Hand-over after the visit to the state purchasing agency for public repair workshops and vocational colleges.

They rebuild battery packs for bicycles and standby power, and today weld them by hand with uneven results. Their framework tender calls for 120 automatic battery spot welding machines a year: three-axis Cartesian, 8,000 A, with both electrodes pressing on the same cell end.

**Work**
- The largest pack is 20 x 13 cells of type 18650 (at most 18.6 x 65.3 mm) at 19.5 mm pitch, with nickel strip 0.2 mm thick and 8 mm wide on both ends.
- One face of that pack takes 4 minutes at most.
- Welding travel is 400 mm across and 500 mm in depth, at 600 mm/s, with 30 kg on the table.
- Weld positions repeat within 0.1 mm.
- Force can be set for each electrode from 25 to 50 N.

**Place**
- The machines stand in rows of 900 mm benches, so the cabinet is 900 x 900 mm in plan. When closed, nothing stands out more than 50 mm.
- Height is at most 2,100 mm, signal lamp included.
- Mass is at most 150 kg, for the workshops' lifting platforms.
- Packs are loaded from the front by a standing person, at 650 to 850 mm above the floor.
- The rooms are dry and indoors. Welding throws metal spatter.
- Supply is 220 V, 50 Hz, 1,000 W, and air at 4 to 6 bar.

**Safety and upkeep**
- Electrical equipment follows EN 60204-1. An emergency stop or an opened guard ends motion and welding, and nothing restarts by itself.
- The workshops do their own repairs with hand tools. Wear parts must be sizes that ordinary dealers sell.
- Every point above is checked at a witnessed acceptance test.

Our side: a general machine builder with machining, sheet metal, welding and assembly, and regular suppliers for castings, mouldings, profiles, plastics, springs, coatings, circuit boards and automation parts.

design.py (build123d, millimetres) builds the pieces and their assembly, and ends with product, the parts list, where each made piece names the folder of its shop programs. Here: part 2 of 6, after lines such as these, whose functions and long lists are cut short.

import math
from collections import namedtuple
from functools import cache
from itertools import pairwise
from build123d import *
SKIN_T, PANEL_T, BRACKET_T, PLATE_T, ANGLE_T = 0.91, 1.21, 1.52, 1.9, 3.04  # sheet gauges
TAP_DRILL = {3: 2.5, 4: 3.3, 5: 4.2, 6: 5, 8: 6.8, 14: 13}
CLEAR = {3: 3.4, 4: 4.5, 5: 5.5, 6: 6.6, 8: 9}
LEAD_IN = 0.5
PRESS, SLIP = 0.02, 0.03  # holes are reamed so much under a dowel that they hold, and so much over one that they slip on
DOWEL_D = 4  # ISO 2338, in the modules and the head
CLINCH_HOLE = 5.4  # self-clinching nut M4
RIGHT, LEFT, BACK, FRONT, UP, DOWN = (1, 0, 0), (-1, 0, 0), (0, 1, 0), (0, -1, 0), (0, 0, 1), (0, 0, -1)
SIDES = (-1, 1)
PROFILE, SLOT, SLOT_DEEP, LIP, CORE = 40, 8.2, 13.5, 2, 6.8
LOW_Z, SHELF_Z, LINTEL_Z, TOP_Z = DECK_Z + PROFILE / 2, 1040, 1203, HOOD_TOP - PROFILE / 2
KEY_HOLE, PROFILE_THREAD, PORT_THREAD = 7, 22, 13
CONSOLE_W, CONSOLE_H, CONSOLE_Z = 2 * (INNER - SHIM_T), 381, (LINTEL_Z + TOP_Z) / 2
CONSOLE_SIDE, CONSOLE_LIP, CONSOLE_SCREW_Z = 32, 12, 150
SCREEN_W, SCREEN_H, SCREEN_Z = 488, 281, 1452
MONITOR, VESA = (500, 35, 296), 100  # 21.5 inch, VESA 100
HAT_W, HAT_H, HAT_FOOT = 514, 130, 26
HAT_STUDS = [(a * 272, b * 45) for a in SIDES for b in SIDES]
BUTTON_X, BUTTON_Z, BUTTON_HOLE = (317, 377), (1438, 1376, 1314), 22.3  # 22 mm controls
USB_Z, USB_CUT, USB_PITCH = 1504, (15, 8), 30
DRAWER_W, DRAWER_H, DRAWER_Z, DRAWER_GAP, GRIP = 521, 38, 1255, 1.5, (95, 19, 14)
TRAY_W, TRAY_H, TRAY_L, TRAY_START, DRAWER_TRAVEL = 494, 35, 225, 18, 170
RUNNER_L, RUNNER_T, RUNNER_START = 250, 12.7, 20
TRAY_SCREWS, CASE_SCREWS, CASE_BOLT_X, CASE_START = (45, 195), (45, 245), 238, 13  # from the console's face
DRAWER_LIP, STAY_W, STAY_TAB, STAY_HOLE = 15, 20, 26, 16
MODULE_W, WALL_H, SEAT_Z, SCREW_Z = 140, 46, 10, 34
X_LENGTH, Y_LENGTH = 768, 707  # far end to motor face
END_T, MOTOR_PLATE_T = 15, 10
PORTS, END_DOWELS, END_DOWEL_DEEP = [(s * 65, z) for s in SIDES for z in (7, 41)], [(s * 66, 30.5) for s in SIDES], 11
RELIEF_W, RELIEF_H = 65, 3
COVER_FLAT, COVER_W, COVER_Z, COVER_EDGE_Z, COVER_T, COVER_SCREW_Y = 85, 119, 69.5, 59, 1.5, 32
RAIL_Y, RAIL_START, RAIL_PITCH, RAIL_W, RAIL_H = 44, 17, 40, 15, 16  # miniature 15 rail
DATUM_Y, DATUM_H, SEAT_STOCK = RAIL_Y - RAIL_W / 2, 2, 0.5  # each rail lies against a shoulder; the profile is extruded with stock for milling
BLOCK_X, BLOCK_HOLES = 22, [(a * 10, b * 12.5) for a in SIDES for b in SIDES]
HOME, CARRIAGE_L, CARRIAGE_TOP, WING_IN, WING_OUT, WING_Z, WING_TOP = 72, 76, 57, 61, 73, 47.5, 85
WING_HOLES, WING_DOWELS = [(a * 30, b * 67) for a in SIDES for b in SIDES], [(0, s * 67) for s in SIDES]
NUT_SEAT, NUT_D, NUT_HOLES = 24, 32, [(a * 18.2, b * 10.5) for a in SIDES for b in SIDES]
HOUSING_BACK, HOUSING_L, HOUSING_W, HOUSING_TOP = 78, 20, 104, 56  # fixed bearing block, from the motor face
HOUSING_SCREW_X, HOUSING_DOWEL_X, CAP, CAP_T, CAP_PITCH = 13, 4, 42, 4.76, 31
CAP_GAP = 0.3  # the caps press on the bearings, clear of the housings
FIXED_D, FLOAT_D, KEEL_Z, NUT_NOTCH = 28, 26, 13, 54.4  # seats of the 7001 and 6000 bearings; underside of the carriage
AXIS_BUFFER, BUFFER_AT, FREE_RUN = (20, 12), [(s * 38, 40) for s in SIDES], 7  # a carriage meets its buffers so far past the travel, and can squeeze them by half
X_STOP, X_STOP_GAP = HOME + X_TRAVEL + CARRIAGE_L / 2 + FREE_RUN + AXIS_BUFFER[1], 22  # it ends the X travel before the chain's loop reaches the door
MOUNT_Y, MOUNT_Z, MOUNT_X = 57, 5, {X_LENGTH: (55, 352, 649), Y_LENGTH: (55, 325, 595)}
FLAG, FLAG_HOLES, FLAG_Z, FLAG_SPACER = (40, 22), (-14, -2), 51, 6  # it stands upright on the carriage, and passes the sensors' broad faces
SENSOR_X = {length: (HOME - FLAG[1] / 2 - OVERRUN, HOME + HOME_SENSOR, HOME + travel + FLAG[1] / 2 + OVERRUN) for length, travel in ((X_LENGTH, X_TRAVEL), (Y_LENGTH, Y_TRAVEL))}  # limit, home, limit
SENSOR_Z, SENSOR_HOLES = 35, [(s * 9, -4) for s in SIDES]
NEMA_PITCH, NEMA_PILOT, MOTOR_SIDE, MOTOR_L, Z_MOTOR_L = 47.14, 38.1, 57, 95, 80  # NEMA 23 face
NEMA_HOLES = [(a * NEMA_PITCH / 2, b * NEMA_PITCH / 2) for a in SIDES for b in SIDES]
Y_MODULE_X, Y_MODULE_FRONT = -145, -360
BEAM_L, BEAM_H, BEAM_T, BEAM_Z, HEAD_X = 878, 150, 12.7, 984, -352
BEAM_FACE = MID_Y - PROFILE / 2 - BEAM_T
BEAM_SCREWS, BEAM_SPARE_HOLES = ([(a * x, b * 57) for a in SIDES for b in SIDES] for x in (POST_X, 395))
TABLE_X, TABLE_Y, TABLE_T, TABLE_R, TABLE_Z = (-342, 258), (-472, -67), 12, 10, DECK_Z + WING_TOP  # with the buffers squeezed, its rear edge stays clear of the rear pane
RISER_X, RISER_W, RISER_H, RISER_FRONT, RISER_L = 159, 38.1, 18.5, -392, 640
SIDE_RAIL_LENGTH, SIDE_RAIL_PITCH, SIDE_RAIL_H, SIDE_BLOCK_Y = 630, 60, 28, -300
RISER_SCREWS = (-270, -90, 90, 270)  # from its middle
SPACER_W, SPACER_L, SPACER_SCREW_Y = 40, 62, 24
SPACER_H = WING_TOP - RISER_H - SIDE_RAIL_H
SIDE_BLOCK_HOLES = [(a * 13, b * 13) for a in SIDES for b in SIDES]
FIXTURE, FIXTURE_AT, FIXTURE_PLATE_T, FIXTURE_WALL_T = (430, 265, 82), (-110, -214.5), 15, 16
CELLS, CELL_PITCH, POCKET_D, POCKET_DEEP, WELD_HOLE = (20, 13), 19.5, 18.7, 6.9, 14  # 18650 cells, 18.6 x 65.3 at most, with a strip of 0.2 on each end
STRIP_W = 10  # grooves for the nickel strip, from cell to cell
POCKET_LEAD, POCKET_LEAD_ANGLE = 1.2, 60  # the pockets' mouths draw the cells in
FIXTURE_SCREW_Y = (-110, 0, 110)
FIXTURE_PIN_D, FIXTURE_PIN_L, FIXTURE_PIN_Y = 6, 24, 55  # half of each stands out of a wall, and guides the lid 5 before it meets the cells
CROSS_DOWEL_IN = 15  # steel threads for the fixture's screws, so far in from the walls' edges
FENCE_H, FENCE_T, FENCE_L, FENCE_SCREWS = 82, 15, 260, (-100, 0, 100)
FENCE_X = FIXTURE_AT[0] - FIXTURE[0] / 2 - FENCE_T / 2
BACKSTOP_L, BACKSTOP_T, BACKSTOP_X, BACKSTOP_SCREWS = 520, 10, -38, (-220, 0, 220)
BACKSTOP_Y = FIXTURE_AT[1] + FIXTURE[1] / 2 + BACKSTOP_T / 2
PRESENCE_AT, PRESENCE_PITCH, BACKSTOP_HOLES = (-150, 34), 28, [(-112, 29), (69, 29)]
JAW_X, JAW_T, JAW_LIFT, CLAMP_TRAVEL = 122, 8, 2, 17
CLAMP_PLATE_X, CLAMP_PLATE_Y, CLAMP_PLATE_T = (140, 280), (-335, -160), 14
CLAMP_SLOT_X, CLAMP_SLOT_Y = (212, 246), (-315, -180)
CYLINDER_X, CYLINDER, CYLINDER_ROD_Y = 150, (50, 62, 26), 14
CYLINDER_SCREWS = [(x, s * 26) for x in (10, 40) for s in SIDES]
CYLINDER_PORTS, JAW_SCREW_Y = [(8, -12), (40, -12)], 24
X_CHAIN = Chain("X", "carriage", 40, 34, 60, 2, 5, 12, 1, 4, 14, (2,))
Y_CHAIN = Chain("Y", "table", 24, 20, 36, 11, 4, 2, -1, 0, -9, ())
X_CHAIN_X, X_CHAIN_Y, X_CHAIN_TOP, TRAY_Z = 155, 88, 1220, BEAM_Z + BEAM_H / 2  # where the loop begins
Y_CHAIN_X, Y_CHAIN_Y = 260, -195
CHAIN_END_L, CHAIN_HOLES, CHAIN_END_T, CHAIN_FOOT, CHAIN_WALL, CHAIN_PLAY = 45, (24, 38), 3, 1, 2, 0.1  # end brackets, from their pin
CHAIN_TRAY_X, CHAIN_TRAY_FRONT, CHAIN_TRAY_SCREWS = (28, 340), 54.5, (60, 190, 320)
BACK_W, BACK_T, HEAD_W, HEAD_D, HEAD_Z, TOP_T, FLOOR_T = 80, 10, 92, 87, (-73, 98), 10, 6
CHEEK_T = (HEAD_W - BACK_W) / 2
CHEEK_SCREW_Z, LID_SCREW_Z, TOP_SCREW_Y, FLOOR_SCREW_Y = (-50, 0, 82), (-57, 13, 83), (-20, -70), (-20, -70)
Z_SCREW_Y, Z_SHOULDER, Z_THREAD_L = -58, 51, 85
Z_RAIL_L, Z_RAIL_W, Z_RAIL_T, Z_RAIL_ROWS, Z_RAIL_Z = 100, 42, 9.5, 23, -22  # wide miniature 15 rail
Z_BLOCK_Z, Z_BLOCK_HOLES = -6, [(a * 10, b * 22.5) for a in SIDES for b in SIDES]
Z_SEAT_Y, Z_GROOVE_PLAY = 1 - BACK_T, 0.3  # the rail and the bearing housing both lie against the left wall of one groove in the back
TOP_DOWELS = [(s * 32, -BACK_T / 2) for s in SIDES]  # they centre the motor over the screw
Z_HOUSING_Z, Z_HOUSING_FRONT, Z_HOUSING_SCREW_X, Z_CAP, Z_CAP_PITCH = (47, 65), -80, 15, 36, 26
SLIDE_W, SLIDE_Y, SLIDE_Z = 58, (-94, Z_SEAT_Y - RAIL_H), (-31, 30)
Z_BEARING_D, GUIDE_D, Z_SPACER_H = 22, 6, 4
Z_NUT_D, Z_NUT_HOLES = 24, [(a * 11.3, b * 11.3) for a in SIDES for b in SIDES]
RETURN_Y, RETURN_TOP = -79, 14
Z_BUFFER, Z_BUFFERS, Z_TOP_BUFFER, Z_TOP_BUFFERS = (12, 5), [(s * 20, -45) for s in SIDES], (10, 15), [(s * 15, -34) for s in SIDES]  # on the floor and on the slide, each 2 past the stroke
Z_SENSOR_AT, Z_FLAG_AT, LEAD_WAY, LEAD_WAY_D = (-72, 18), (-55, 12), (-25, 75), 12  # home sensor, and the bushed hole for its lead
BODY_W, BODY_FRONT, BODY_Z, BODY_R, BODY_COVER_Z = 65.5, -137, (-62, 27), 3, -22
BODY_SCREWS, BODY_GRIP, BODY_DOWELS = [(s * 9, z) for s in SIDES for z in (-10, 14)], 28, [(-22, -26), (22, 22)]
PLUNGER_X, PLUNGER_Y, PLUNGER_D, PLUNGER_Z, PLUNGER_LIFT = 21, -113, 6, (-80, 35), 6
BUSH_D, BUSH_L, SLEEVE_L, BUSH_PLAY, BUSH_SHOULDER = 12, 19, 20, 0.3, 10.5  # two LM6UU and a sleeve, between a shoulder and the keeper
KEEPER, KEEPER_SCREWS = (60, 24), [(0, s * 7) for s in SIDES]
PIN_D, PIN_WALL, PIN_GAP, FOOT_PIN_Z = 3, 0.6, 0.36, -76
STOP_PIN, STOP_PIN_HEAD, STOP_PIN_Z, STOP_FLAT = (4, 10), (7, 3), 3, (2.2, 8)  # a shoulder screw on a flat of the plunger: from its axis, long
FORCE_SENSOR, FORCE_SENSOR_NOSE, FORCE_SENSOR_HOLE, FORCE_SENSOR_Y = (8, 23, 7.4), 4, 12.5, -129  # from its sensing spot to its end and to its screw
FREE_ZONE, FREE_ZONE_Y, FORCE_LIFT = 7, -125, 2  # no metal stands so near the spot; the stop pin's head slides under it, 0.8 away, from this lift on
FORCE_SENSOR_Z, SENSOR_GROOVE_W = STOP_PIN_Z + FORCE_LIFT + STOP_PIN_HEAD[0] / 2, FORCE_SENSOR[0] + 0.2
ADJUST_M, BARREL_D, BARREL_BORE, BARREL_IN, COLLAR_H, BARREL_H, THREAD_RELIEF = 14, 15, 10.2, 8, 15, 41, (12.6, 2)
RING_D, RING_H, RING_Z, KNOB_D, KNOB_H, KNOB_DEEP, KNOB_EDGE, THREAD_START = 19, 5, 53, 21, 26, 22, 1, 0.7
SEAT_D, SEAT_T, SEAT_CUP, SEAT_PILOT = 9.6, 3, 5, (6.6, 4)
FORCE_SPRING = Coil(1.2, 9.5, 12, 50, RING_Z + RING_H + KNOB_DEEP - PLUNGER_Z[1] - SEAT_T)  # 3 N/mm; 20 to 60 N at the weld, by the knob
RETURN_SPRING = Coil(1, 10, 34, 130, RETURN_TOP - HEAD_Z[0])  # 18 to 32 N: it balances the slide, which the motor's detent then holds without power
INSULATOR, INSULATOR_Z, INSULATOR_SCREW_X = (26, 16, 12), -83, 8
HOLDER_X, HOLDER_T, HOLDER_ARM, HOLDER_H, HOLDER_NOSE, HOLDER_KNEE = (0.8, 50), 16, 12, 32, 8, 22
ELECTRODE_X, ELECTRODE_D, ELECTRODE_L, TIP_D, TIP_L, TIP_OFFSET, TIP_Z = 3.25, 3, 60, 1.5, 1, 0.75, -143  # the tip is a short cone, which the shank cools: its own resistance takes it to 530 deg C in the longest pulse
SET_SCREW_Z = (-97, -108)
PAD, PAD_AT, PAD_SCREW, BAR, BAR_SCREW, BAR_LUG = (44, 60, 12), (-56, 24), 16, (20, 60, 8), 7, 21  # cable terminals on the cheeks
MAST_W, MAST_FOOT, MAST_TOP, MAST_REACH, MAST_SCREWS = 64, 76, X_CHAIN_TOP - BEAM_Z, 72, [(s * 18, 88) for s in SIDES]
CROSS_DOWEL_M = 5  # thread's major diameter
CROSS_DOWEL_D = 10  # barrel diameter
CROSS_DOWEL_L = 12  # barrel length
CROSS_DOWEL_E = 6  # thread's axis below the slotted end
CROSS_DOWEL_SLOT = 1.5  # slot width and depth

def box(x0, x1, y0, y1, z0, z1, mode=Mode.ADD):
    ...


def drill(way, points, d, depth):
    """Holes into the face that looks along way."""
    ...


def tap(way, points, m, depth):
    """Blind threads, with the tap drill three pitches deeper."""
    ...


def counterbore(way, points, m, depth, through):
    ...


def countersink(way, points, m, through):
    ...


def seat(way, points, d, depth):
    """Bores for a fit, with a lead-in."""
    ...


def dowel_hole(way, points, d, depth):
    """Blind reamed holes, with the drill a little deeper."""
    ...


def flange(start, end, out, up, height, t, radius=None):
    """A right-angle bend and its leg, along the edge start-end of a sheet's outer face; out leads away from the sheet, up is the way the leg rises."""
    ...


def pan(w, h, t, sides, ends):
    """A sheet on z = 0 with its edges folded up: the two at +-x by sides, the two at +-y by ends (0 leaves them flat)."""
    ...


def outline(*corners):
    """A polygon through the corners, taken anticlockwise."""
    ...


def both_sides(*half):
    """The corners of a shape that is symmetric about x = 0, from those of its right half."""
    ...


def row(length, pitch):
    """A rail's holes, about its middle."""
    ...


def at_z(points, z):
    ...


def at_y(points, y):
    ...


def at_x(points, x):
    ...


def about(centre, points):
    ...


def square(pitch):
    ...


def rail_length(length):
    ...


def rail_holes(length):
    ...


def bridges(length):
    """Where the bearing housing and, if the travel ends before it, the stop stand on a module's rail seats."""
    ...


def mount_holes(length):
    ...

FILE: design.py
# ================================================================ console: faces on z = 0, z runs into the hood, y down
def make_console():
    down = lambda z: CONSOLE_Z - z
    with BuildPart() as console:
        pan(CONSOLE_W, CONSOLE_H, PANEL_T, CONSOLE_SIDE, CONSOLE_LIP)
        with BuildSketch():
            with Locations((0, down(SCREEN_Z))):
                RectangleRounded(SCREEN_W, SCREEN_H, 1)
            with Locations((0, down(DRAWER_Z))):
                RectangleRounded(DRAWER_W + 2 * DRAWER_GAP, DRAWER_H + 2 * DRAWER_GAP, 3)
            with Locations(*[(x, down(z)) for x in BUTTON_X for z in BUTTON_Z]):
                Circle(BUTTON_HOLE / 2)
            with Locations(*[(x, down(USB_Z)) for x in BUTTON_X]):
                RectangleRounded(*USB_CUT, 0.6)
                with GridLocations(USB_PITCH, 1, 2, 1):
                    Circle(CLEAR[3] / 2)
        extrude(amount=PANEL_T, mode=Mode.SUBTRACT)
        for s in SIDES:
            drill((s, 0, 0), [(s * CONSOLE_W / 2, k * CONSOLE_SCREW_Z, PROFILE / 2) for k in SIDES], CLEAR[6], PANEL_T)
    return console.part


def make_monitor_bracket():
    """A hat section; its feet stand on z = 0."""
    t, top, b = BRACKET_T, MONITOR[1] + BRACKET_T, HAT_H / 2
    with BuildPart() as hat:
        box(2 * t - HAT_W / 2, HAT_W / 2 - 2 * t, -b, b, top - t, top)
        for s in SIDES:
            bend, leg = s * (HAT_W / 2 - 2 * t), s * (HAT_W / 2 - t)
            flange((bend, -b, top), (bend, b, top), (s, 0, 0), DOWN, top - 2 * t, t)
            flange((leg, -b, 2 * t), (leg, b, 2 * t), DOWN, (s, 0, 0), HAT_FOOT + t, t)
        drill(UP, at_z(square(VESA), top), CLEAR[4], t)
        drill(DOWN, at_z(HAT_STUDS, 0), 6.2, t)
        with BuildSketch(Plane.XY.offset(top)):  # plugs and air
            with GridLocations(300, 1, 2, 1):
                RectangleRounded(140, 80, 10)
        extrude(amount=-t, mode=Mode.SUBTRACT)
    return hat.part


def make_drawer_front():
    """Its upper edge is folded back, to stand the pull at the finger recess."""
    a, top = DRAWER_W / 2, 2 * PANEL_T - DRAWER_H / 2
    with BuildPart() as front:
        with BuildSketch() as face:
            with Locations((0, PANEL_T)):
                Rectangle(DRAWER_W, DRAWER_H - 2 * PANEL_T)
            fillet(face.vertices().group_by(Axis.Y)[-1], 2)
            with Locations((0, DRAWER_H / 2)):
                RectangleRounded(GRIP[0], 2 * GRIP[1], GRIP[2], mode=Mode.SUBTRACT)
        extrude(amount=PANEL_T)
        flange((-a, top, 0), (a, top, 0), FRONT, UP, DRAWER_LIP, PANEL_T)
    return front.part


def make_drawer_tray():
    """Its underside on z = 0, y from the console's face; the front wall closes the finger recess."""
    t, a = PANEL_T, TRAY_W / 2 - 2 * PANEL_T
    y0, y1 = TRAY_START + 2 * t, TRAY_L - 2 * t
    with BuildPart() as tray:
        box(-a, a, y0, y1, 0, t)
        flange((-a, y0, 0), (a, y0, 0), FRONT, UP, TRAY_H - 10, t)
        flange((-a, y1, 0), (a, y1, 0), BACK, UP, 14, t)
        for s in SIDES:
            flange((s * a, y0, 0), (s * a, y1, 0), (s, 0, 0), UP, TRAY_H, t)
            box(s * TRAY_W / 2, s * (TRAY_W / 2 - t), t, y0, 5 * t, TRAY_H - 2)
            drill((s, 0, 0), [(s * TRAY_W / 2, y, TRAY_H / 2) for y in TRAY_SCREWS], CLEAR[4], t)
    return tray.part


def make_drawer_case():
    """Its underside on z = 0, y from the console's face."""
    t, rise = BRACKET_T, DRAWER_Z - LINTEL_Z - PROFILE / 2
    a, end = TRAY_W / 2 + RUNNER_T - t, RUNNER_START + RUNNER_L
    with BuildPart() as case:
        box(-a, a, CASE_START, end, 0, t)
        for s in SIDES:
            flange((s * a, CASE_START, 0), (s * a, end, 0), (s, 0, 0), UP, rise + 15, t)
            drill((s, 0, 0), [(s * (a + 2 * t), y, rise) for y in CASE_SCREWS], CLEAR[4], t)
        drill(DOWN, [(x, PROFILE / 2, 0) for x in (-CASE_BOLT_X, 0, CASE_BOLT_X)], CLEAR[5], t)
        with BuildSketch():
            with Locations((0, 145)):
                RectangleRounded(440, 180, 20)
        extrude(amount=t, mode=Mode.SUBTRACT)
    return case.part


def make_drawer_stay():
    """It ties the drawer case's rear to the top rail, whose rear slot is the origin"""
    t, a = PLATE_T, STAY_W / 2
    knee, eye = (2 * t + a + 4, 0), (CASE_SCREWS[1] - PROFILE, DRAWER_Z - TOP_Z)
    with BuildPart() as stay:
        with BuildSketch(Plane.YZ):
            SlotCenterPoint((Vector(knee) + Vector(eye)) / 2, eye, STAY_W)
            with Locations(knee):
                Rectangle(a + 4, STAY_W, align=(Align.MAX, Align.CENTER))
            with Locations(eye):
                Circle(CLEAR[4] / 2, mode=Mode.SUBTRACT)
        extrude(amount=t)
        flange((0, 2 * t, -a), (0, 2 * t, a), FRONT, RIGHT, STAY_TAB, t)
        drill(FRONT, [(STAY_HOLE, 0, 0)], CLEAR[6], t)
    return stay.part


# ================================================================ linear modules
@cache
def module_profile(length, stock=0):
    """The stock lies on the underside, the rail seats and their shoulders."""
    w, seat_z, datum, top = MODULE_W / 2, SEAT_Z + stock, DATUM_Y + stock, SEAT_Z + DATUM_H
    with BuildPart() as bar:
        with BuildSketch(Plane.YZ.offset(END_T)):
            outline(*both_sides((RELIEF_W / 2, RELIEF_H), (RELIEF_W / 2, -stock), (w, -stock), (w, WALL_H), (w - 8, WALL_H), (w - 8, 26), (w - 4, 25), (w - 4, 11), (w - 8.5, 11),
                                (w - 8.5, MOUNT_Z), (RAIL_Y + 8, MOUNT_Z), (RAIL_Y + 8, seat_z), (datum, seat_z), (datum, top), (DATUM_Y - 3, top), (DATUM_Y - 6, 6)))
            with Locations(*PORTS):
                Circle(TAP_DRILL[4] / 2, mode=Mode.SUBTRACT)
        extrude(amount=length - END_T - MOTOR_PLATE_T)
    return bar.part


def module_base(length):
    ends = ((LEFT, END_T), (RIGHT, length - MOTOR_PLATE_T))
    with BuildPart() as base:
        add(module_profile(length))
        box(RAIL_START + rail_length(length), length, -RAIL_Y, RAIL_Y, SEAT_Z, SEAT_Z + DATUM_H, Mode.SUBTRACT)  # the shoulders end with the rails
        drill(UP, at_z(rail_holes(length), SEAT_Z), 3, SEAT_Z)
        drill(UP, at_z(mount_holes(length), MOUNT_Z), CLEAR[5], MOUNT_Z)
        drill(UP, [(x + HOUSING_SCREW_X, s * RAIL_Y, SEAT_Z) for x in bridges(length) for s in SIDES], 5, SEAT_Z)
        seat(UP, [(x + HOUSING_DOWEL_X, s * RAIL_Y, SEAT_Z) for x in bridges(length) for s in SIDES], DOWEL_D - PRESS, SEAT_Z)
        for way, x in ends:
            drill(way, at_x(PORTS, x), 4, PORT_THREAD)
            seat(way, at_x(END_DOWELS, x), DOWEL_D - PRESS, END_DOWEL_DEEP)
        drill(FRONT, at_y([p for x in SENSOR_X[length] for p in about((x, SENSOR_Z), SENSOR_HOLES)], -MODULE_W / 2), 3, 8)
    return base.part


def make_x_base():
    return module_base(X_LENGTH)


def make_y_base():
    return module_base(Y_LENGTH)


def module_cover(length):
    a, b = COVER_FLAT / 2, COVER_W / 2
    with BuildPart() as cover:
        with BuildSketch(Plane.YZ):
            outline(*both_sides((a, COVER_Z), (b, COVER_EDGE_Z), (b, COVER_EDGE_Z + 1.8), (a + 0.5, COVER_Z + COVER_T)))
        extrude(amount=length)
        drill(UP, [(x, s * COVER_SCREW_Y, COVER_Z + COVER_T) for x in (END_T / 2, length - MOTOR_PLATE_T / 2) for s in SIDES], CLEAR[3], COVER_T)
    return cover.part


def make_x_cover():
    return module_cover(X_LENGTH)


def make_y_cover():
    return module_cover(Y_LENGTH)


def module_end(thickness):
    """An end plate from x = 0 (outside) to its thickness, with the dowels and screws of the base, and the cover's screws."""
    w, shoulder = MODULE_W / 2, COVER_EDGE_Z - 4
    with BuildPart() as plate:
        with BuildSketch(Plane.YZ):
            outline(*both_sides((RELIEF_W / 2 - 8, RELIEF_H), (RELIEF_W / 2 + 2, 0), (w, 0), (w, shoulder - 3), (COVER_FLAT / 2 - 1, COVER_Z)))
        extrude(amount=thickness)
        counterbore(LEFT, at_x(PORTS, 0), 4, 4.5, thickness)
        seat(RIGHT, at_x(END_DOWELS, thickness), DOWEL_D + SLIP, thickness)
        tap(UP, [(thickness / 2, s * COVER_SCREW_Y, COVER_Z) for s in SIDES], 3, 8)
    return plate.part


def make_end_plate():
    with BuildPart() as plate:
        add(module_end(END_T))
        seat(RIGHT, [(END_T, 0, SCREW_Z)], FLOAT_D, 12)  # the 6000 bearing floats here
        tap(RIGHT, at_x(BUFFER_AT, END_T), 4, 6)
    return plate.part


def make_motor_plate():
    with BuildPart() as plate:
        add(module_end(MOTOR_PLATE_T))
        seat(LEFT, [(0, 0, SCREW_Z)], NEMA_PILOT + 0.1, MOTOR_PLATE_T)
        drill(LEFT, at_x(about((0, SCREW_Z), NEMA_HOLES), 0), 5, MOTOR_PLATE_T)
    return plate.part


def bridge(length):
    """A block across both rail seats, dowelled and screwed to them, with two buffers on its face x = 0."""
    with BuildPart() as block:
        with BuildSketch(Plane.YZ) as face:
            with Locations((0, (SEAT_Z + HOUSING_TOP) / 2)):
                Rectangle(HOUSING_W, HOUSING_TOP - SEAT_Z)
            chamfer(face.vertices().group_by(Axis.Y)[-1], 1)
        extrude(amount=length)
        tap(LEFT, at_x(BUFFER_AT, 0), 4, 6)
        counterbore(UP, [(HOUSING_SCREW_X, s * RAIL_Y, HOUSING_TOP) for s in SIDES], 5, 20, HOUSING_TOP - SEAT_Z)
        dowel_hole(DOWN, [(HOUSING_DOWEL_X, s * RAIL_Y, SEAT_Z) for s in SIDES], DOWEL_D + SLIP, 9)
    return block.part


def make_bearing_housing():
    length = HOUSING_L - CAP_GAP
    with BuildPart() as housing:
        add(bridge(length))
        seat(RIGHT, [(length, 0, SCREW_Z)], FIXED_D, 16 - CAP_GAP)  # a pair of 7001 bearings
        drill(RIGHT, [(length, 0, SCREW_Z)], 23, length)
        tap(RIGHT, at_x(about((0, SCREW_Z), square(CAP_PITCH)), length), 4, 9)
    return housing.part


def make_x_stop():
    """It straddles the ball screw."""
    with BuildPart() as stop:
        add(bridge(HOUSING_L))
        with BuildSketch(Plane.YZ):
            SlotCenterPoint((0, SEAT_Z), (0, SCREW_Z), X_STOP_GAP)
        extrude(amount=HOUSING_L, mode=Mode.SUBTRACT)
    return stop.part


def bearing_cap(side, t, bore, pitch, m):
    with BuildPart() as cap:
        with BuildSketch():
            RectangleRounded(side, side, 5)
            Circle(bore / 2, mode=Mode.SUBTRACT)
            with Locations(*square(pitch)):
                Circle(CLEAR[m] / 2, mode=Mode.SUBTRACT)
        extrude(amount=t)
    return cap.part


def make_bearing_cap():
    return bearing_cap(CAP, CAP_T, 23, CAP_PITCH, 4)


def make_carriage():
    """Its wings reach round the cover; the ball nut sits in the notch toward the motor."""
    underside, end = SEAT_Z + RAIL_H, CARRIAGE_L / 2
    with BuildPart() as carriage:
        with BuildSketch(Plane.YZ):
            outline(*both_sides((26, KEEL_Z), (26, underside), (WING_IN, underside), (WING_IN, WING_Z), (WING_OUT, WING_Z), (WING_OUT, WING_TOP), (WING_IN, WING_TOP), (WING_IN, CARRIAGE_TOP)))
        extrude(amount=end, both=True)
        box(NUT_SEAT, end, -NUT_NOTCH / 2, NUT_NOTCH / 2, 0, CARRIAGE_TOP, Mode.SUBTRACT)
        seat(RIGHT, [(NUT_SEAT, 0, SCREW_Z)], NUT_D, 29)
        drill(RIGHT, [(NUT_SEAT, 0, SCREW_Z)], 20, CARRIAGE_L)
        tap(RIGHT, at_x(about((0, SCREW_Z), NUT_HOLES), NUT_SEAT), 4, 12)
        blocks = [p for a in SIDES for b in SIDES for p in about((a * BLOCK_X, b * RAIL_Y), BLOCK_HOLES)]
        counterbore(UP, at_z(blocks, CARRIAGE_TOP), 3, CARRIAGE_TOP - underside - 8.5, CARRIAGE_TOP - underside)
        tap(UP, at_z(WING_HOLES, WING_TOP), 5, 14)
        dowel_hole(UP, at_z(WING_DOWELS, WING_TOP), DOWEL_D - PRESS, 8)
        tap(FRONT, [(0, -WING_OUT, FLAG_Z - k) for k in FLAG_HOLES], 3, 6)
    return carriage.part


def make_sensor_flag():
    with BuildPart() as flag:
        with BuildSketch():
            RectangleRounded(*FLAG, 2)
            with Locations(*[(x, 0) for x in FLAG_HOLES]):
                Circle(CLEAR[3] / 2, mode=Mode.SUBTRACT)
        extrude(amount=BRACKET_T)
    return flag.part


def make_beam_plate():
    """Its front on z = 0, y up."""
    with BuildPart() as beam:
        with BuildSketch():
            RectangleRounded(BEAM_L, BEAM_H, 2)
        extrude(amount=-BEAM_T)
        drill(UP, at_z(BEAM_SCREWS + BEAM_SPARE_HOLES, 0), CLEAR[6], BEAM_T)
        drill(UP, at_z(about((HEAD_X - HOME, 0), mount_holes(X_LENGTH)), 0), 5, BEAM_T)
        tap(BACK, [(x, BEAM_H / 2, -BEAM_T / 2) for x in CHAIN_TRAY_SCREWS], 4, 10)
    return beam.part


def make_chain_tray():
    """Its rear edge lies over the beam plate's back."""
    t, rear = PLATE_T, BEAM_FACE + BEAM_T
    front = CHAIN_TRAY_FRONT - rear + 2 * t
    with BuildPart() as tray:
        box(*CHAIN_TRAY_X, front, 0, 0, t)
        flange((CHAIN_TRAY_X[0], front, 0), (CHAIN_TRAY_X[1], front, 0), FRONT, UP, 11, t)
        drill(UP, [(x, -BEAM_T / 2, t) for x in CHAIN_TRAY_SCREWS], CLEAR[4], t)
        drill(UP, [(X_CHAIN_X - X_CHAIN.lower * X_CHAIN.pitch - k, X_CHAIN_Y + X_CHAIN.hole - rear, t) for k in CHAIN_HOLES], CLINCH_HOLE, t)
    return tray.part


# ================================================================ table
def make_riser():
    with BuildPart() as riser:
        with BuildSketch():
            Rectangle(RISER_L, RISER_W)
        extrude(amount=RISER_H)
        counterbore(UP, [(x, 0, RISER_H) for x in RISER_SCREWS], 5, 8.5, RISER_H)
        tap(UP, [(x, 0, RISER_H) for x in row(SIDE_RAIL_LENGTH, SIDE_RAIL_PITCH)], 4, 9)
    return riser.part


def make_table_spacer():
    with BuildPart() as spacer:
        with BuildSketch():
            RectangleRounded(SPACER_W, SPACER_L, 2)
        extrude(amount=SPACER_H)
        counterbore(UP, at_z(SIDE_BLOCK_HOLES, SPACER_H), 4, SPACER_H - 12, SPACER_H)
        tap(UP, [(0, s * SPACER_SCREW_Y, SPACER_H) for s in SIDES], 5, 12)
    return spacer.part


TABLE_SCREWS = [(Y_MODULE_X + y, Y_MODULE_FRONT + HOME + x) for x, y in WING_HOLES] + [(RISER_X, SIDE_BLOCK_Y + s * SPACER_SCREW_Y) for s in SIDES]
FENCE_HOLES = [(FENCE_X, FIXTURE_AT[1] + y) for y in FENCE_SCREWS] + [(BACKSTOP_X + x, BACKSTOP_Y) for x in BACKSTOP_SCREWS]
CLAMP_HOLES = [(x, y) for x in CLAMP_SLOT_X for y in CLAMP_SLOT_Y]
Y_CHAIN_HOLES = [(Y_CHAIN_X + Y_CHAIN.hole, Y_CHAIN_Y + Y_CHAIN.upper * Y_CHAIN.pitch + k) for k in CHAIN_HOLES]


def make_table():
    with BuildPart() as table:
        with BuildSketch():
            with Locations((sum(TABLE_X) / 2, sum(TABLE_Y) / 2)):
                RectangleRounded(TABLE_X[1] - TABLE_X[0], TABLE_Y[1] - TABLE_Y[0], TABLE_R)
        extrude(amount=TABLE_T)
        countersink(UP, at_z(TABLE_SCREWS, TABLE_T), 5, TABLE_T)
        countersink(UP, at_z(Y_CHAIN_HOLES, TABLE_T), 4, TABLE_T)
        drill(UP, at_z(FENCE_HOLES, TABLE_T), CLEAR[5], TABLE_T)
        drill(UP, at_z(CLAMP_HOLES, TABLE_T), 5, TABLE_T)
    return table.part


def upright(length, t):
    """A plate along x that stands on z = 0, with its upper corners rounded."""
    with BuildPart() as plate:
        with BuildSketch(Plane.XZ) as face:
            Rectangle(length, FENCE_H, align=(Align.CENTER, Align.MIN))
            fillet(face.vertices().group_by(Axis.Y)[-1], 5)
        extrude(amount=t / 2, both=True)
    return plate.part


def make_side_fence():
    with BuildPart() as fence:
        add(upright(FENCE_L, FENCE_T))
        tap(DOWN, [(x, 0, 0) for x in FENCE_SCREWS], 5, 12)
    return fence.part


def make_rear_fence():
    with BuildPart() as fence:
        add(upright(BACKSTOP_L, BACKSTOP_T))
        tap(DOWN, [(x, 0, 0) for x in BACKSTOP_SCREWS], 5, 12)
        with BuildSketch(Plane.XZ):  # window for the switch that sees the cells in the fixture
            with Locations(PRESENCE_AT):
                RectangleRounded(17, 37, 4)
        extrude(amount=BACKSTOP_T, both=True, mode=Mode.SUBTRACT)
        drill(BACK, at_y(about(PRESENCE_AT, [(s * PRESENCE_PITCH / 2, 0) for s in SIDES]), BACKSTOP_T / 2), 3, BACKSTOP_T)
        drill(BACK, at_y(BACKSTOP_HOLES, BACKSTOP_T / 2), 4, BACKSTOP_T)
    return fence.part


def make_clamp_jaw():
    with BuildPart() as jaw:
        add(upright(FENCE_L, JAW_T))
        countersink(BACK, [(s * JAW_SCREW_Y, JAW_T / 2, CLAMP_PLATE_T + CYLINDER[2] / 2 - JAW_LIFT) for s in SIDES], 5, JAW_T)
    return jaw.part


def make_cylinder_plate():
    """Its origin lies under the middle of the cylinder's front edge; the slots set it to the fixture's width."""
    local = lambda points: [(x - CYLINDER_X, y - FIXTURE_AT[1]) for x, y in points]
    with BuildPart() as plate:
        with BuildSketch():
            with Locations(*local([(sum(CLAMP_PLATE_X) / 2, sum(CLAMP_PLATE_Y) / 2)])):
                RectangleRounded(CLAMP_PLATE_X[1] - CLAMP_PLATE_X[0], CLAMP_PLATE_Y[1] - CLAMP_PLATE_Y[0], 3)
            with Locations(*local(CLAMP_HOLES)):
                SlotCenterToCenter(16, CLEAR[5], mode=Mode.SUBTRACT)
        extrude(amount=CLAMP_PLATE_T)
        drill(UP, at_z(CYLINDER_SCREWS, CLAMP_PLATE_T), 4, CLAMP_PLATE_T)
    return plate.part


FIXTURE_WALL_X, FIXTURE_WALL_H = (FIXTURE[0] - FIXTURE_WALL_T) / 2, FIXTURE[2] - 2 * FIXTURE_PLATE_T
FIXTURE_HOLES = [(s * FIXTURE_WALL_X, y) for s in SIDES for y in FIXTURE_SCREW_Y]
CROSS_DOWELS = [(y, s * (FIXTURE_WALL_H / 2 - CROSS_DOWEL_IN)) for s in SIDES for y in FIXTURE_SCREW_Y]
POCKET_LEAD_H = POCKET_LEAD / math.tan(math.radians(POCKET_LEAD_ANGLE / 2))


def make_fixture_plate():
    """Its outer face on z = 0; the strip lies in the grooves, the cells stand on it in the pockets and are welded through the holes."""
    columns, rows = CELLS
    with BuildPart() as plate:
        with BuildSketch():
            RectangleRounded(*FIXTURE[:2], 2)
            with GridLocations(CELL_PITCH, CELL_PITCH, *CELLS):
                Circle(WELD_HOLE / 2, mode=Mode.SUBTRACT)
        extrude(amount=FIXTURE_PLATE_T)
        with Locations((0, 0, FIXTURE_PLATE_T)):
            with GridLocations(CELL_PITCH, CELL_PITCH, *CELLS):
                Cylinder(POCKET_D / 2, 2 * POCKET_DEEP, mode=Mode.SUBTRACT)
            with GridLocations(CELL_PITCH, 1, columns, 1):
                Box(STRIP_W, (rows - 1) * CELL_PITCH, 2 * POCKET_DEEP, mode=Mode.SUBTRACT)
            with GridLocations(1, CELL_PITCH, 1, rows):
                Box((columns - 1) * CELL_PITCH, STRIP_W, 2 * POCKET_DEEP, mode=Mode.SUBTRACT)
            with GridLocations(CELL_PITCH, CELL_PITCH, *CELLS):
                Cone(POCKET_D / 2, POCKET_D / 2 + POCKET_LEAD, POCKET_LEAD_H, align=(Align.CENTER, Align.CENTER, Align.MAX), mode=Mode.SUBTRACT)
        countersink(DOWN, at_z(FIXTURE_HOLES, 0), 5, FIXTURE_PLATE_T)
        seat(UP, [(s * FIXTURE_WALL_X, -s * FIXTURE_PIN_Y, FIXTURE_PLATE_T) for s in SIDES], FIXTURE_PIN_D + 0.2, FIXTURE_PLATE_T)
    return plate.part


def make_fixture_wall():
    top = FIXTURE_WALL_H / 2
    with BuildPart() as wall:
        with BuildSketch(Plane.YZ):
            Rectangle(FIXTURE[1], FIXTURE_WALL_H)
        extrude(amount=FIXTURE_WALL_T / 2, both=True)
        drill(RIGHT, at_x(CROSS_DOWELS, FIXTURE_WALL_T / 2), CROSS_DOWEL_D + 0.2, FIXTURE_WALL_T)
        for s in SIDES:
            drill((0, 0, s), [(0, y, s * top) for y in FIXTURE_SCREW_Y], CROSS_DOWEL_M + 1, CROSS_DOWEL_IN + 7)
        dowel_hole(UP, [(0, FIXTURE_PIN_Y, top)], FIXTURE_PIN_D - PRESS, FIXTURE_PIN_L / 2 + 2)
    return wall.part


# ================================================================ head
CHEEK_X = (HEAD_W - CHEEK_T) / 2
Z_HOUSING_SCREWS = [(s * Z_HOUSING_SCREW_X, sum(Z_HOUSING_Z) / 2) for s in SIDES]
Z_BLOCK_SCREWS = [(y, Z_BLOCK_Z + x) for x, y in Z_BLOCK_HOLES]
Z_RAIL_HOLES = [(x, s * Z_RAIL_ROWS / 2) for x in row(Z_RAIL_L, RAIL_PITCH) for s in SIDES]
LID_SCREWS = [(s * CHEEK_X, z) for s in SIDES for z in LID_SCREW_Z]


def make_head_back():
    with BuildPart() as back:
        with BuildSketch(Plane.XZ):
            with Locations((0, sum(HEAD_Z) / 2)):
                Rectangle(BACK_W, HEAD_Z[1] - HEAD_Z[0])
        extrude(amount=BACK_T)
        box(-Z_RAIL_W / 2, Z_RAIL_W / 2 + Z_GROOVE_PLAY, -BACK_T, Z_SEAT_Y, *HEAD_Z, Mode.SUBTRACT)
        counterbore(FRONT, at_y(WING_HOLES, -BACK_T), 5, 5.5, BACK_T)
        seat(BACK, at_y(WING_DOWELS, 0), DOWEL_D + SLIP, BACK_T)
        dowel_hole(UP, at_z(TOP_DOWELS, HEAD_Z[1]), DOWEL_D - PRESS, 8)
        drill(FRONT, [(y, -BACK_T, Z_RAIL_Z + x) for x, y in Z_RAIL_HOLES], 4, BACK_T)
        drill(FRONT, at_y(MAST_SCREWS, -BACK_T), 5, BACK_T)
        counterbore(BACK, at_y(Z_HOUSING_SCREWS, 0), 5, 5.5, BACK_T)
        for s in SIDES:
            tap((s, 0, 0), [(s * BACK_W / 2, -BACK_T / 2, z) for z in CHEEK_SCREW_Z], 4, 8)
    return back.part


def make_head_cheek():
    """It lies about x = 0 and serves on both sides."""
    x = CHEEK_T / 2
    with BuildPart() as cheek:
        with BuildSketch(Plane.YZ):
            with Locations((-HEAD_D / 2, sum(HEAD_Z) / 2)):
                Rectangle(HEAD_D, HEAD_Z[1] - HEAD_Z[0])
        extrude(amount=x, both=True)
        drill(RIGHT, [(x, -BACK_T / 2, z) for z in CHEEK_SCREW_Z], CLEAR[4], CHEEK_T)
        drill(RIGHT, [(x, PAD_AT[0] + s * PAD_SCREW, PAD_AT[1]) for s in SIDES], 4, CHEEK_T)
        drill(RIGHT, at_x(about(Z_SENSOR_AT, [(a, -b) for a, b in SENSOR_HOLES]), x), 3, CHEEK_T)
        drill(RIGHT, [(x, *LEAD_WAY)], LEAD_WAY_D, CHEEK_T)
        tap(FRONT, [(0, -HEAD_D, z) for z in LID_SCREW_Z], 3, 6)
        tap(UP, [(0, y, HEAD_Z[1]) for y in TOP_SCREW_Y], 3, 8)
        tap(DOWN, [(0, y, HEAD_Z[0]) for y in FLOOR_SCREW_Y], 3, 8)
    return cheek.part


def head_plate(t):
    with BuildPart() as plate:
        with BuildSketch():
            with Locations((0, -HEAD_D / 2)):
                Rectangle(HEAD_W, HEAD_D)
        extrude(amount=t)
    return plate.part


def make_head_top():
    with BuildPart() as top:
        add(head_plate(TOP_T))
        seat(UP, [(0, Z_SCREW_Y, TOP_T)], NEMA_PILOT + 0.1, TOP_T)
        drill(UP, at_z(about((0, Z_SCREW_Y), NEMA_HOLES), TOP_T), 5, TOP_T)
        drill(UP, [(s * CHEEK_X, y, TOP_T) for s in SIDES for y in TOP_SCREW_Y], CLEAR[3], TOP_T)
        seat(DOWN, at_z(TOP_DOWELS, 0), DOWEL_D + SLIP, TOP_T)
    return top.part


def make_head_floor():
    with BuildPart() as floor:
        add(head_plate(FLOOR_T))
        drill(UP, [(s * CHEEK_X, y, FLOOR_T) for s in SIDES for y in FLOOR_SCREW_Y], CLEAR[3], FLOOR_T)
        drill(UP, at_z(Z_BUFFERS, FLOOR_T), 4, FLOOR_T)
        seat(UP, [(0, RETURN_Y, FLOOR_T)], GUIDE_D - PRESS, FLOOR_T)  # the return spring's guide pin
    return floor.part


def make_head_lid():
    """Its back on z = 0, y up; the slide passes through the notch."""
    with BuildPart() as lid:
        with BuildSketch():
            with Locations((0, (sum(HEAD_Z) + TOP_T - FLOOR_T) / 2)):
                RectangleRounded(HEAD_W, HEAD_Z[1] - HEAD_Z[0] + TOP_T + FLOOR_T, 1.5)
            with Locations((0, SLIDE_Z[1] + 4)):
                RectangleRounded(SLIDE_W + 3, 150, 2, align=(Align.CENTER, Align.MAX), mode=Mode.SUBTRACT)
            with Locations(*LID_SCREWS):
                Circle(CLEAR[3] / 2, mode=Mode.SUBTRACT)
        extrude(amount=PANEL_T)
    return lid.part


def make_z_housing():
    low, top = Z_HOUSING_Z[0], Z_HOUSING_Z[1] - CAP_GAP
    with BuildPart() as housing:
        with BuildSketch(Plane.XY.offset(low)) as plan:
            with Locations((0, (Z_HOUSING_FRONT + Z_SEAT_Y) / 2)):
                Rectangle(Z_RAIL_W, Z_SEAT_Y - Z_HOUSING_FRONT)
            chamfer(plan.vertices().group_by(Axis.Y)[0], 4)
        extrude(amount=top - low)
        seat(UP, [(0, Z_SCREW_Y, top)], Z_BEARING_D, 14 - CAP_GAP)  # a pair of 708 bearings
        drill(UP, [(0, Z_SCREW_Y, top)], 18, top - low)
        tap(UP, at_z(about((0, Z_SCREW_Y), square(Z_CAP_PITCH)), top), 3, 7)
        tap(BACK, at_y(Z_HOUSING_SCREWS, Z_SEAT_Y), 5, 14)
    return housing.part


def make_z_cap():
    return bearing_cap(Z_CAP, ANGLE_T, 18, Z_CAP_PITCH, 3)


def make_z_slide():
    depth, height = SLIDE_Y[1] - SLIDE_Y[0], SLIDE_Z[1] - SLIDE_Z[0]
    with BuildPart() as slide:
        with BuildSketch(Plane.XY.offset(SLIDE_Z[0])):
            with Locations((0, sum(SLIDE_Y) / 2)):
                RectangleRounded(SLIDE_W, depth, 2)
        extrude(amount=height)
        seat(UP, [(0, Z_SCREW_Y, SLIDE_Z[1])], Z_NUT_D, 25)
        drill(UP, [(0, Z_SCREW_Y, SLIDE_Z[1])], 14.5, height)
        tap(UP, at_z(about((0, Z_SCREW_Y), Z_NUT_HOLES) + Z_TOP_BUFFERS, SLIDE_Z[1]), 4, 8)
        drill(DOWN, [(0, RETURN_Y, SLIDE_Z[0])], RETURN_SPRING.outer + 1, RETURN_TOP - SLIDE_Z[0])
        counterbore(FRONT, at_y(Z_BLOCK_SCREWS, SLIDE_Y[0]), 4, depth - 16, depth)
        tap(FRONT, at_y(BODY_SCREWS, SLIDE_Y[0]), 4, 9)
        dowel_hole(FRONT, at_y(BODY_DOWELS, SLIDE_Y[0]), DOWEL_D - PRESS, 8)
        tap(LEFT, [(-SLIDE_W / 2, Z_FLAG_AT[0] - k, Z_FLAG_AT[1]) for k in FLAG_HOLES], 3, 6)
    return slide.part


def make_weld_body():
    """Carries the two plungers; their stop pins run in the slots, with their heads in the pockets behind the force sensors."""
    low, top = BODY_Z
    axes = [(s * PLUNGER_X, PLUNGER_Y) for s in SIDES]
    front = Plane.XZ.offset(-BODY_FRONT)
    pocket = (STOP_PIN_Z - STOP_PIN_HEAD[0] / 2 - 1, FORCE_SENSOR_Z + FREE_ZONE)
    with BuildPart() as body:
        with BuildSketch(Plane.XY.offset(low)) as plan:
            with Locations((0, (BODY_FRONT + SLIDE_Y[0]) / 2)):
                Rectangle(BODY_W, SLIDE_Y[0] - BODY_FRONT)
            fillet(plan.vertices().group_by(Axis.Y)[0], BODY_R)
        extrude(amount=top - low)
        tap(UP, at_z(axes, top), ADJUST_M, BARREL_IN + 2)
        drill(UP, at_z(axes, top), BUSH_SHOULDER, top - low)
        seat(DOWN, at_z(axes, low), BUSH_D + SLIP, 2 * BUSH_L + SLEEVE_L + BUSH_PLAY)  # both ball bushes in one bore
        tap(DOWN, at_z(about((0, PLUNGER_Y), KEEPER_SCREWS), low), 3, 6)
        with BuildSketch(front):
            with Locations(*[(x, sum(pocket) / 2) for x, y in axes]):
                RectangleRounded(2 * FREE_ZONE, pocket[1] - pocket[0], 3.5)
        extrude(amount=BODY_FRONT - FREE_ZONE_Y, mode=Mode.SUBTRACT)
        with BuildSketch(front):
            with Locations(*[(x, STOP_PIN_Z + PLUNGER_LIFT / 2) for x, y in axes]):
                SlotOverall(PLUNGER_LIFT + STOP_PIN[0], STOP_PIN[0] + SLIP, rotation=90)
        extrude(amount=BODY_FRONT - PLUNGER_Y, mode=Mode.SUBTRACT)
        for x, y in axes:
            box(x - SENSOR_GROOVE_W / 2, x + SENSOR_GROOVE_W / 2, BODY_FRONT, FORCE_SENSOR_Y, FORCE_SENSOR_Z, top, Mode.SUBTRACT)
        tap(FRONT, [(x, FORCE_SENSOR_Y, FORCE_SENSOR_Z + FORCE_SENSOR_HOLE) for x, y in axes], 3, 6)
        counterbore(FRONT, at_y(BODY_SCREWS, BODY_FRONT), 4, SLIDE_Y[0] - BODY_FRONT - BODY_GRIP, SLIDE_Y[0] - BODY_FRONT)
        dowel_hole(BACK, at_y(BODY_DOWELS, SLIDE_Y[0]), DOWEL_D + SLIP, 7)
        tap(FRONT, [(0, BODY_FRONT, BODY_COVER_Z)], 3, 7)
    return body.part


def make_bush_keeper():
    with BuildPart() as keeper:
        with BuildSketch():
            RectangleRounded(*KEEPER, 4)
            with GridLocations(2 * PLUNGER_X, 1, 2, 1):
                Circle(PLUNGER_D / 2 + 1, mode=Mode.SUBTRACT)
            with Locations(*KEEPER_SCREWS):
                Circle(CLEAR[3] / 2, mode=Mode.SUBTRACT)
        extrude(amount=-BRACKET_T)
    return keeper.part

def make_body_cover():
    """Its face on z = 0, folded round the weld body."""
    a, b = BODY_W / 2 + 0.4 - BODY_R, (BODY_Z[1] - BODY_Z[0]) / 2
    with BuildPart() as cover:
        box(-a, a, -b, b, 0, PANEL_T)
        for s in SIDES:
            flange((s * a, -b, 0), (s * a, b, 0), (s, 0, 0), UP, 30, PANEL_T, BODY_R)
        drill(DOWN, [(0, sum(BODY_Z) / 2 - BODY_COVER_Z, 0)], CLEAR[3], PANEL_T)
    return cover.part


def turned(*corners):
    """A revolved piece, from its half section as (diameter, z)."""
    with BuildPart() as piece:
        with BuildSketch(Plane.XZ):
            outline(*((d / 2, z) for d, z in corners))
        revolve(axis=Axis.Z)
    return piece.part


def make_plunger():
    d, (low, top), c = PLUNGER_D - 0.01, PLUNGER_Z, LEAD_IN  # g6 in the ball bushes
    with BuildPart() as plunger:
        add(turned((0, low), (d - 2 * c, low), (d, low + c), (d, top - c), (d - 2 * c, top), (0, top)))
        box(-d, d, -d, -STOP_FLAT[0], STOP_PIN_Z - STOP_FLAT[1] / 2, STOP_PIN_Z + STOP_FLAT[1] / 2, Mode.SUBTRACT)
        drill(FRONT, [(0, -d / 2, STOP_PIN_Z)], 3, d)  # M3
        drill(FRONT, [(0, -d / 2, FOOT_PIN_Z)], PIN_D, d)
    return plunger.part


def make_spring_seat():
    (pilot, rise), c = SEAT_PILOT, LEAD_IN
    return turned((0, 0), (PLUNGER_D + 0.1, 0), (PLUNGER_D + 0.1, -SEAT_CUP), (SEAT_D, -SEAT_CUP), (SEAT_D, SEAT_T), (pilot, SEAT_T), (pilot, SEAT_T + rise - c), (pilot - 2 * c, SEAT_T + rise), (0, SEAT_T + rise))


def make_spring_barrel():
    """M14 x 1 at both ends; the collar stands on z = 0."""
    m, (root, wide), c = ADJUST_M, THREAD_RELIEF, THREAD_START
    return turned((BARREL_BORE, -BARREL_IN), (m - 2 * c, -BARREL_IN), (m, c - BARREL_IN), (m, -wide), (root, -wide), (root, 0), (BARREL_D, 0), (BARREL_D, COLLAR_H),
                  (root, COLLAR_H), (root, COLLAR_H + wide), (m, COLLAR_H + wide), (m, BARREL_H - c), (m - 2 * c, BARREL_H), (BARREL_BORE, BARREL_H))


def make_lock_ring():
    c = LEAD_IN
    return turned((ADJUST_M, 0), (RING_D - 2 * c, 0), (RING_D, c), (RING_D, RING_H - c), (RING_D - 2 * c, RING_H), (ADJUST_M, RING_H))


def make_force_knob():
    c, thread = KNOB_EDGE, KNOB_DEEP - 2
    return turned((ADJUST_M, 0), (KNOB_D - 2 * c, 0), (KNOB_D, c), (KNOB_D, KNOB_H - c), (KNOB_D - 2 * c, KNOB_H), (0, KNOB_H), (0, KNOB_DEEP),
                  (TAP_DRILL[ADJUST_M], KNOB_DEEP), (TAP_DRILL[ADJUST_M], thread), (ADJUST_M, thread))


def coil(spring):
    inner = spring.outer - 2 * spring.wire
    return turned((inner, 0), (spring.outer, 0), (spring.outer, spring.fitted), (inner, spring.fitted))


def make_force_spring():
    return coil(FORCE_SPRING)


def make_return_spring():
    return coil(RETURN_SPRING)


def make_insulator():
    w, t, h = INSULATOR
    socket = INSULATOR_Z + h - PLUNGER_Z[0]
    with BuildPart() as block:
        with BuildSketch():
            RectangleRounded(w, t, 2)
        extrude(amount=h)
        seat(UP, [(0, 0, h)], PLUNGER_D, socket + 0.5)  # reamed, so that the two holders can't tilt into each other
        drill(UP, [(0, 0, h)], PLUNGER_D - 0.2, socket + 1)
        counterbore(UP, [(s * INSULATOR_SCREW_X, 0, h) for s in SIDES], 3, 6, h)
        drill(FRONT, [(0, -t / 2, FOOT_PIN_Z - INSULATOR_Z)], PIN_D, t)
    return block.part


def make_holder():
    """The right-hand one as it sits, its top on z = 0; turned half round it is the left-hand one, so the set screws' holes go through."""
    x0, x1 = HOLDER_X
    with BuildPart() as holder:
        with BuildSketch(Plane.XZ) as side:
            outline((x0, 0), (x0, -HOLDER_H), (HOLDER_NOSE, -HOLDER_H), (HOLDER_KNEE, -HOLDER_ARM), (x1, -HOLDER_ARM), (x1, 0))
            fillet(side.vertices().filter_by(lambda v: abs(v.X - HOLDER_KNEE) < 0.01), 6)
        extrude(amount=HOLDER_T / 2, both=True)
        drill(UP, [(ELECTRODE_X, 0, 0)], ELECTRODE_D + 0.1, HOLDER_H)
        tap(UP, [(PLUNGER_X + s * INSULATOR_SCREW_X, 0, 0) for s in SIDES], 3, 7)
        drill(FRONT, [(ELECTRODE_X, -HOLDER_T / 2, z - INSULATOR_Z) for z in SET_SCREW_Z], 3, HOLDER_T)
        tap(RIGHT, [(x1, 0, -HOLDER_ARM / 2)], 5, 10)
    return holder.part


def make_terminal_pad():
    """It lies about z = 0 and serves on both cheeks."""
    w, h, t = PAD
    with BuildPart() as pad:
        with BuildSketch():
            RectangleRounded(w, h, 3)
        extrude(amount=t / 2, both=True)
        drill(UP, [(s * PAD_SCREW, 0, t / 2) for s in SIDES], CLEAR[4], t)
        tap(UP, [(0, s * BAR_SCREW, t / 2) for s in SIDES], 3, 7)
    return pad.part


def make_terminal_bar():
    w, h, t = BAR
    with BuildPart() as bar:
        with BuildSketch():
            RectangleRounded(w, h, 2)
        extrude(amount=t)
        drill(UP, [(0, s * BAR_LUG, t) for s in SIDES], 6, t)
        drill(UP, [(0, s * BAR_SCREW, t) for s in SIDES], CLEAR[3], t)
    return bar.part


def make_chain_mast():
    t, a = ANGLE_T, MAST_W / 2
    chain_end = X_CHAIN_X - X_CHAIN.upper * X_CHAIN.pitch - HEAD_X
    with BuildPart() as mast:
        box(-a, a, 0, t, MAST_FOOT, MAST_TOP - t)
        flange((-a, 0, MAST_TOP - t), (a, 0, MAST_TOP - t), UP, BACK, MAST_REACH, t)
        drill(FRONT, at_y(MAST_SCREWS, 0), CLEAR[5], t)
        drill(UP, [(chain_end - k, X_CHAIN_Y + X_CHAIN.hole - BEAM_FACE + WING_TOP, MAST_TOP + t) for k in CHAIN_HOLES], CLEAR[4], t)
    return mast.part


# ================================================================ standard parts
CAP_HEAD = {3: (5.5, 3, 2.5), 4: (7, 4, 3), 5: (8.5, 5, 4), 6: (10, 6, 5), 8: (13, 8, 6)}  # ISO 4762: across, high, key
BUTTON_HEAD = {3: (5.7, 1.65, 2), 4: (7.6, 2.2, 2.5), 5: (9.5, 2.75, 3), 6: (10.5, 3.3, 4), 8: (14, 4.4, 5)}  # ISO 7380
NUT = {3: (5.5, 2.4), 4: (7, 3.2), 5: (8, 4.7), 16: (24, 8)}  # ISO 4032; M16 is the thin ISO 4035
WELD_NUT = (24, 13)  # DIN 929 M16
SPINDLE_NUT = {8: (14, 6.5), 12: (19, 8)}  # square lock nuts of ball screw supports
STANDARDS = {"Cap screw": "ISO4762", "Button screw": "ISO7380", "Countersunk screw": "ISO10642", "Set screw": "ISO4026"}


def hexagon(across, z0, z1, mode=Mode.ADD):
    with BuildSketch(Plane.XY.offset(z0)) as flats:
        RegularPolygon(across / 2, 6, major_radius=False)
    extrude(flats.sketch, amount=z1 - z0, mode=mode)


@cache
def make_screw(kind, m, length):
    c = min(0.12 * m, 0.6)
    tip = ((0, -length), (m - 2 * c, -length), (m, c - length))
    if kind == "Cap screw":
        d, top, key = CAP_HEAD[m]
        head = ((m, 0), (d, 0), (d, 0.9 * top), (0.9 * d, top), (0, top))
    elif kind == "Button screw":
        d, top, key = BUTTON_HEAD[m]
        head = ((m, 0), (d, 0), (d, 0.15 * top), (0.88 * d, 0.5 * top), (1.25 * key, top), (0, top))
    elif kind == "Countersunk screw":
        top, key = 0, BUTTON_HEAD[m][2]
        head = ((m, -0.62 * m), (2.24 * m, 0), (0, 0))
    else:
        top, key = 0, m / 2
        head = ((m, 0), (0, 0))
    with BuildPart() as screw:
        add(turned(*tip, *head))
        hexagon(key, top - (0.55 * top or 0.45 * m), top, Mode.SUBTRACT)
    return screw.part


def make_tapping_screw():
    with BuildPart() as screw:
        add(turned((0, -19), (3.9, -17), (3.9, 0), (7.5, 0), (7.5, 1.5), (5, 2.8), (0, 2.8)))
        box(-2, 2, -0.4, 0.4, 1.2, 3, Mode.SUBTRACT)
        box(-0.4, 0.4, -2, 2, 1.2, 3, Mode.SUBTRACT)
    return screw.part


@cache
def make_nut(m):
    across, high = NUT[m]
    with BuildPart() as nut:
        hexagon(across, 0, high)
        drill(UP, [(0, 0, high)], m, high)
    return nut.part


def make_spindle_nut(m):
    """Its set screw presses a brass pad on the thread."""
    across, high = SPINDLE_NUT[m]
    with BuildPart() as nut:
        with BuildSketch():
            RectangleRounded(across, across, 2)
            Circle(m / 2, mode=Mode.SUBTRACT)
        extrude(amount=high)
        with BuildSketch(Plane.YZ.offset(across / 2)):
            with Locations((0, high / 2)):
                RegularPolygon(0.75, 6, major_radius=False)
        extrude(amount=-1.5, mode=Mode.SUBTRACT)
    return nut.part


def make_clinch_nut():
    return turned((4, -0.9), (CLINCH_HOLE, -0.9), (CLINCH_HOLE, 0), (7.9, 0), (7.9, 2), (4, 2))


@cache
def make_ring(bore, outside, width):
    return turned((bore, 0), (outside, 0), (outside, width), (bore, width))


def make_spring_pin(length):
    """ISO 8752, as it sits in its hole; its slot faces +x."""
    with BuildPart() as pin:
        add(turned((PIN_D - 2 * PIN_WALL, 0), (PIN_D - PIN_WALL, 0), (PIN_D, PIN_WALL), (PIN_D, length - PIN_WALL), (PIN_D - PIN_WALL, length), (PIN_D - 2 * PIN_WALL, length)))
        box(0, PIN_D, -PIN_GAP / 2, PIN_GAP / 2, 0, length, Mode.SUBTRACT)
    return pin.part


def make_shoulder_screw():
    """Its shoulder stands on z = 0."""
    (d, length), (head, high) = STOP_PIN, STOP_PIN_HEAD
    with BuildPart() as screw:
        add(turned((0, -7), (2.3, -7), (3, -6.6), (3, -1.5), (2.3, -1.5), (2.3, 0), (d - 0.02, 0), (d - 0.02, length), (head, length), (head, length + high), (0, length + high)))
        hexagon(2, length + 1, length + high, Mode.SUBTRACT)
    return screw.part


def make_cross_dowel_barrel():
    with BuildPart() as barrel:
        Cylinder(CROSS_DOWEL_D / 2, CROSS_DOWEL_L, align=(Align.CENTER, Align.CENTER, Align.MAX))
        chamfer(barrel.edges().filter_by(GeomType.CIRCLE), 0.5)
        with Locations(Location((0, 0, -CROSS_DOWEL_E), (0, 90, 0))):  # the cross thread
            Cylinder(CROSS_DOWEL_M / 2, 2 * CROSS_DOWEL_D, mode=Mode.SUBTRACT)
        Box(2 * CROSS_DOWEL_D, CROSS_DOWEL_SLOT, 2 * CROSS_DOWEL_SLOT, mode=Mode.SUBTRACT)  # the slot shows which way the thread runs
    return barrel.part
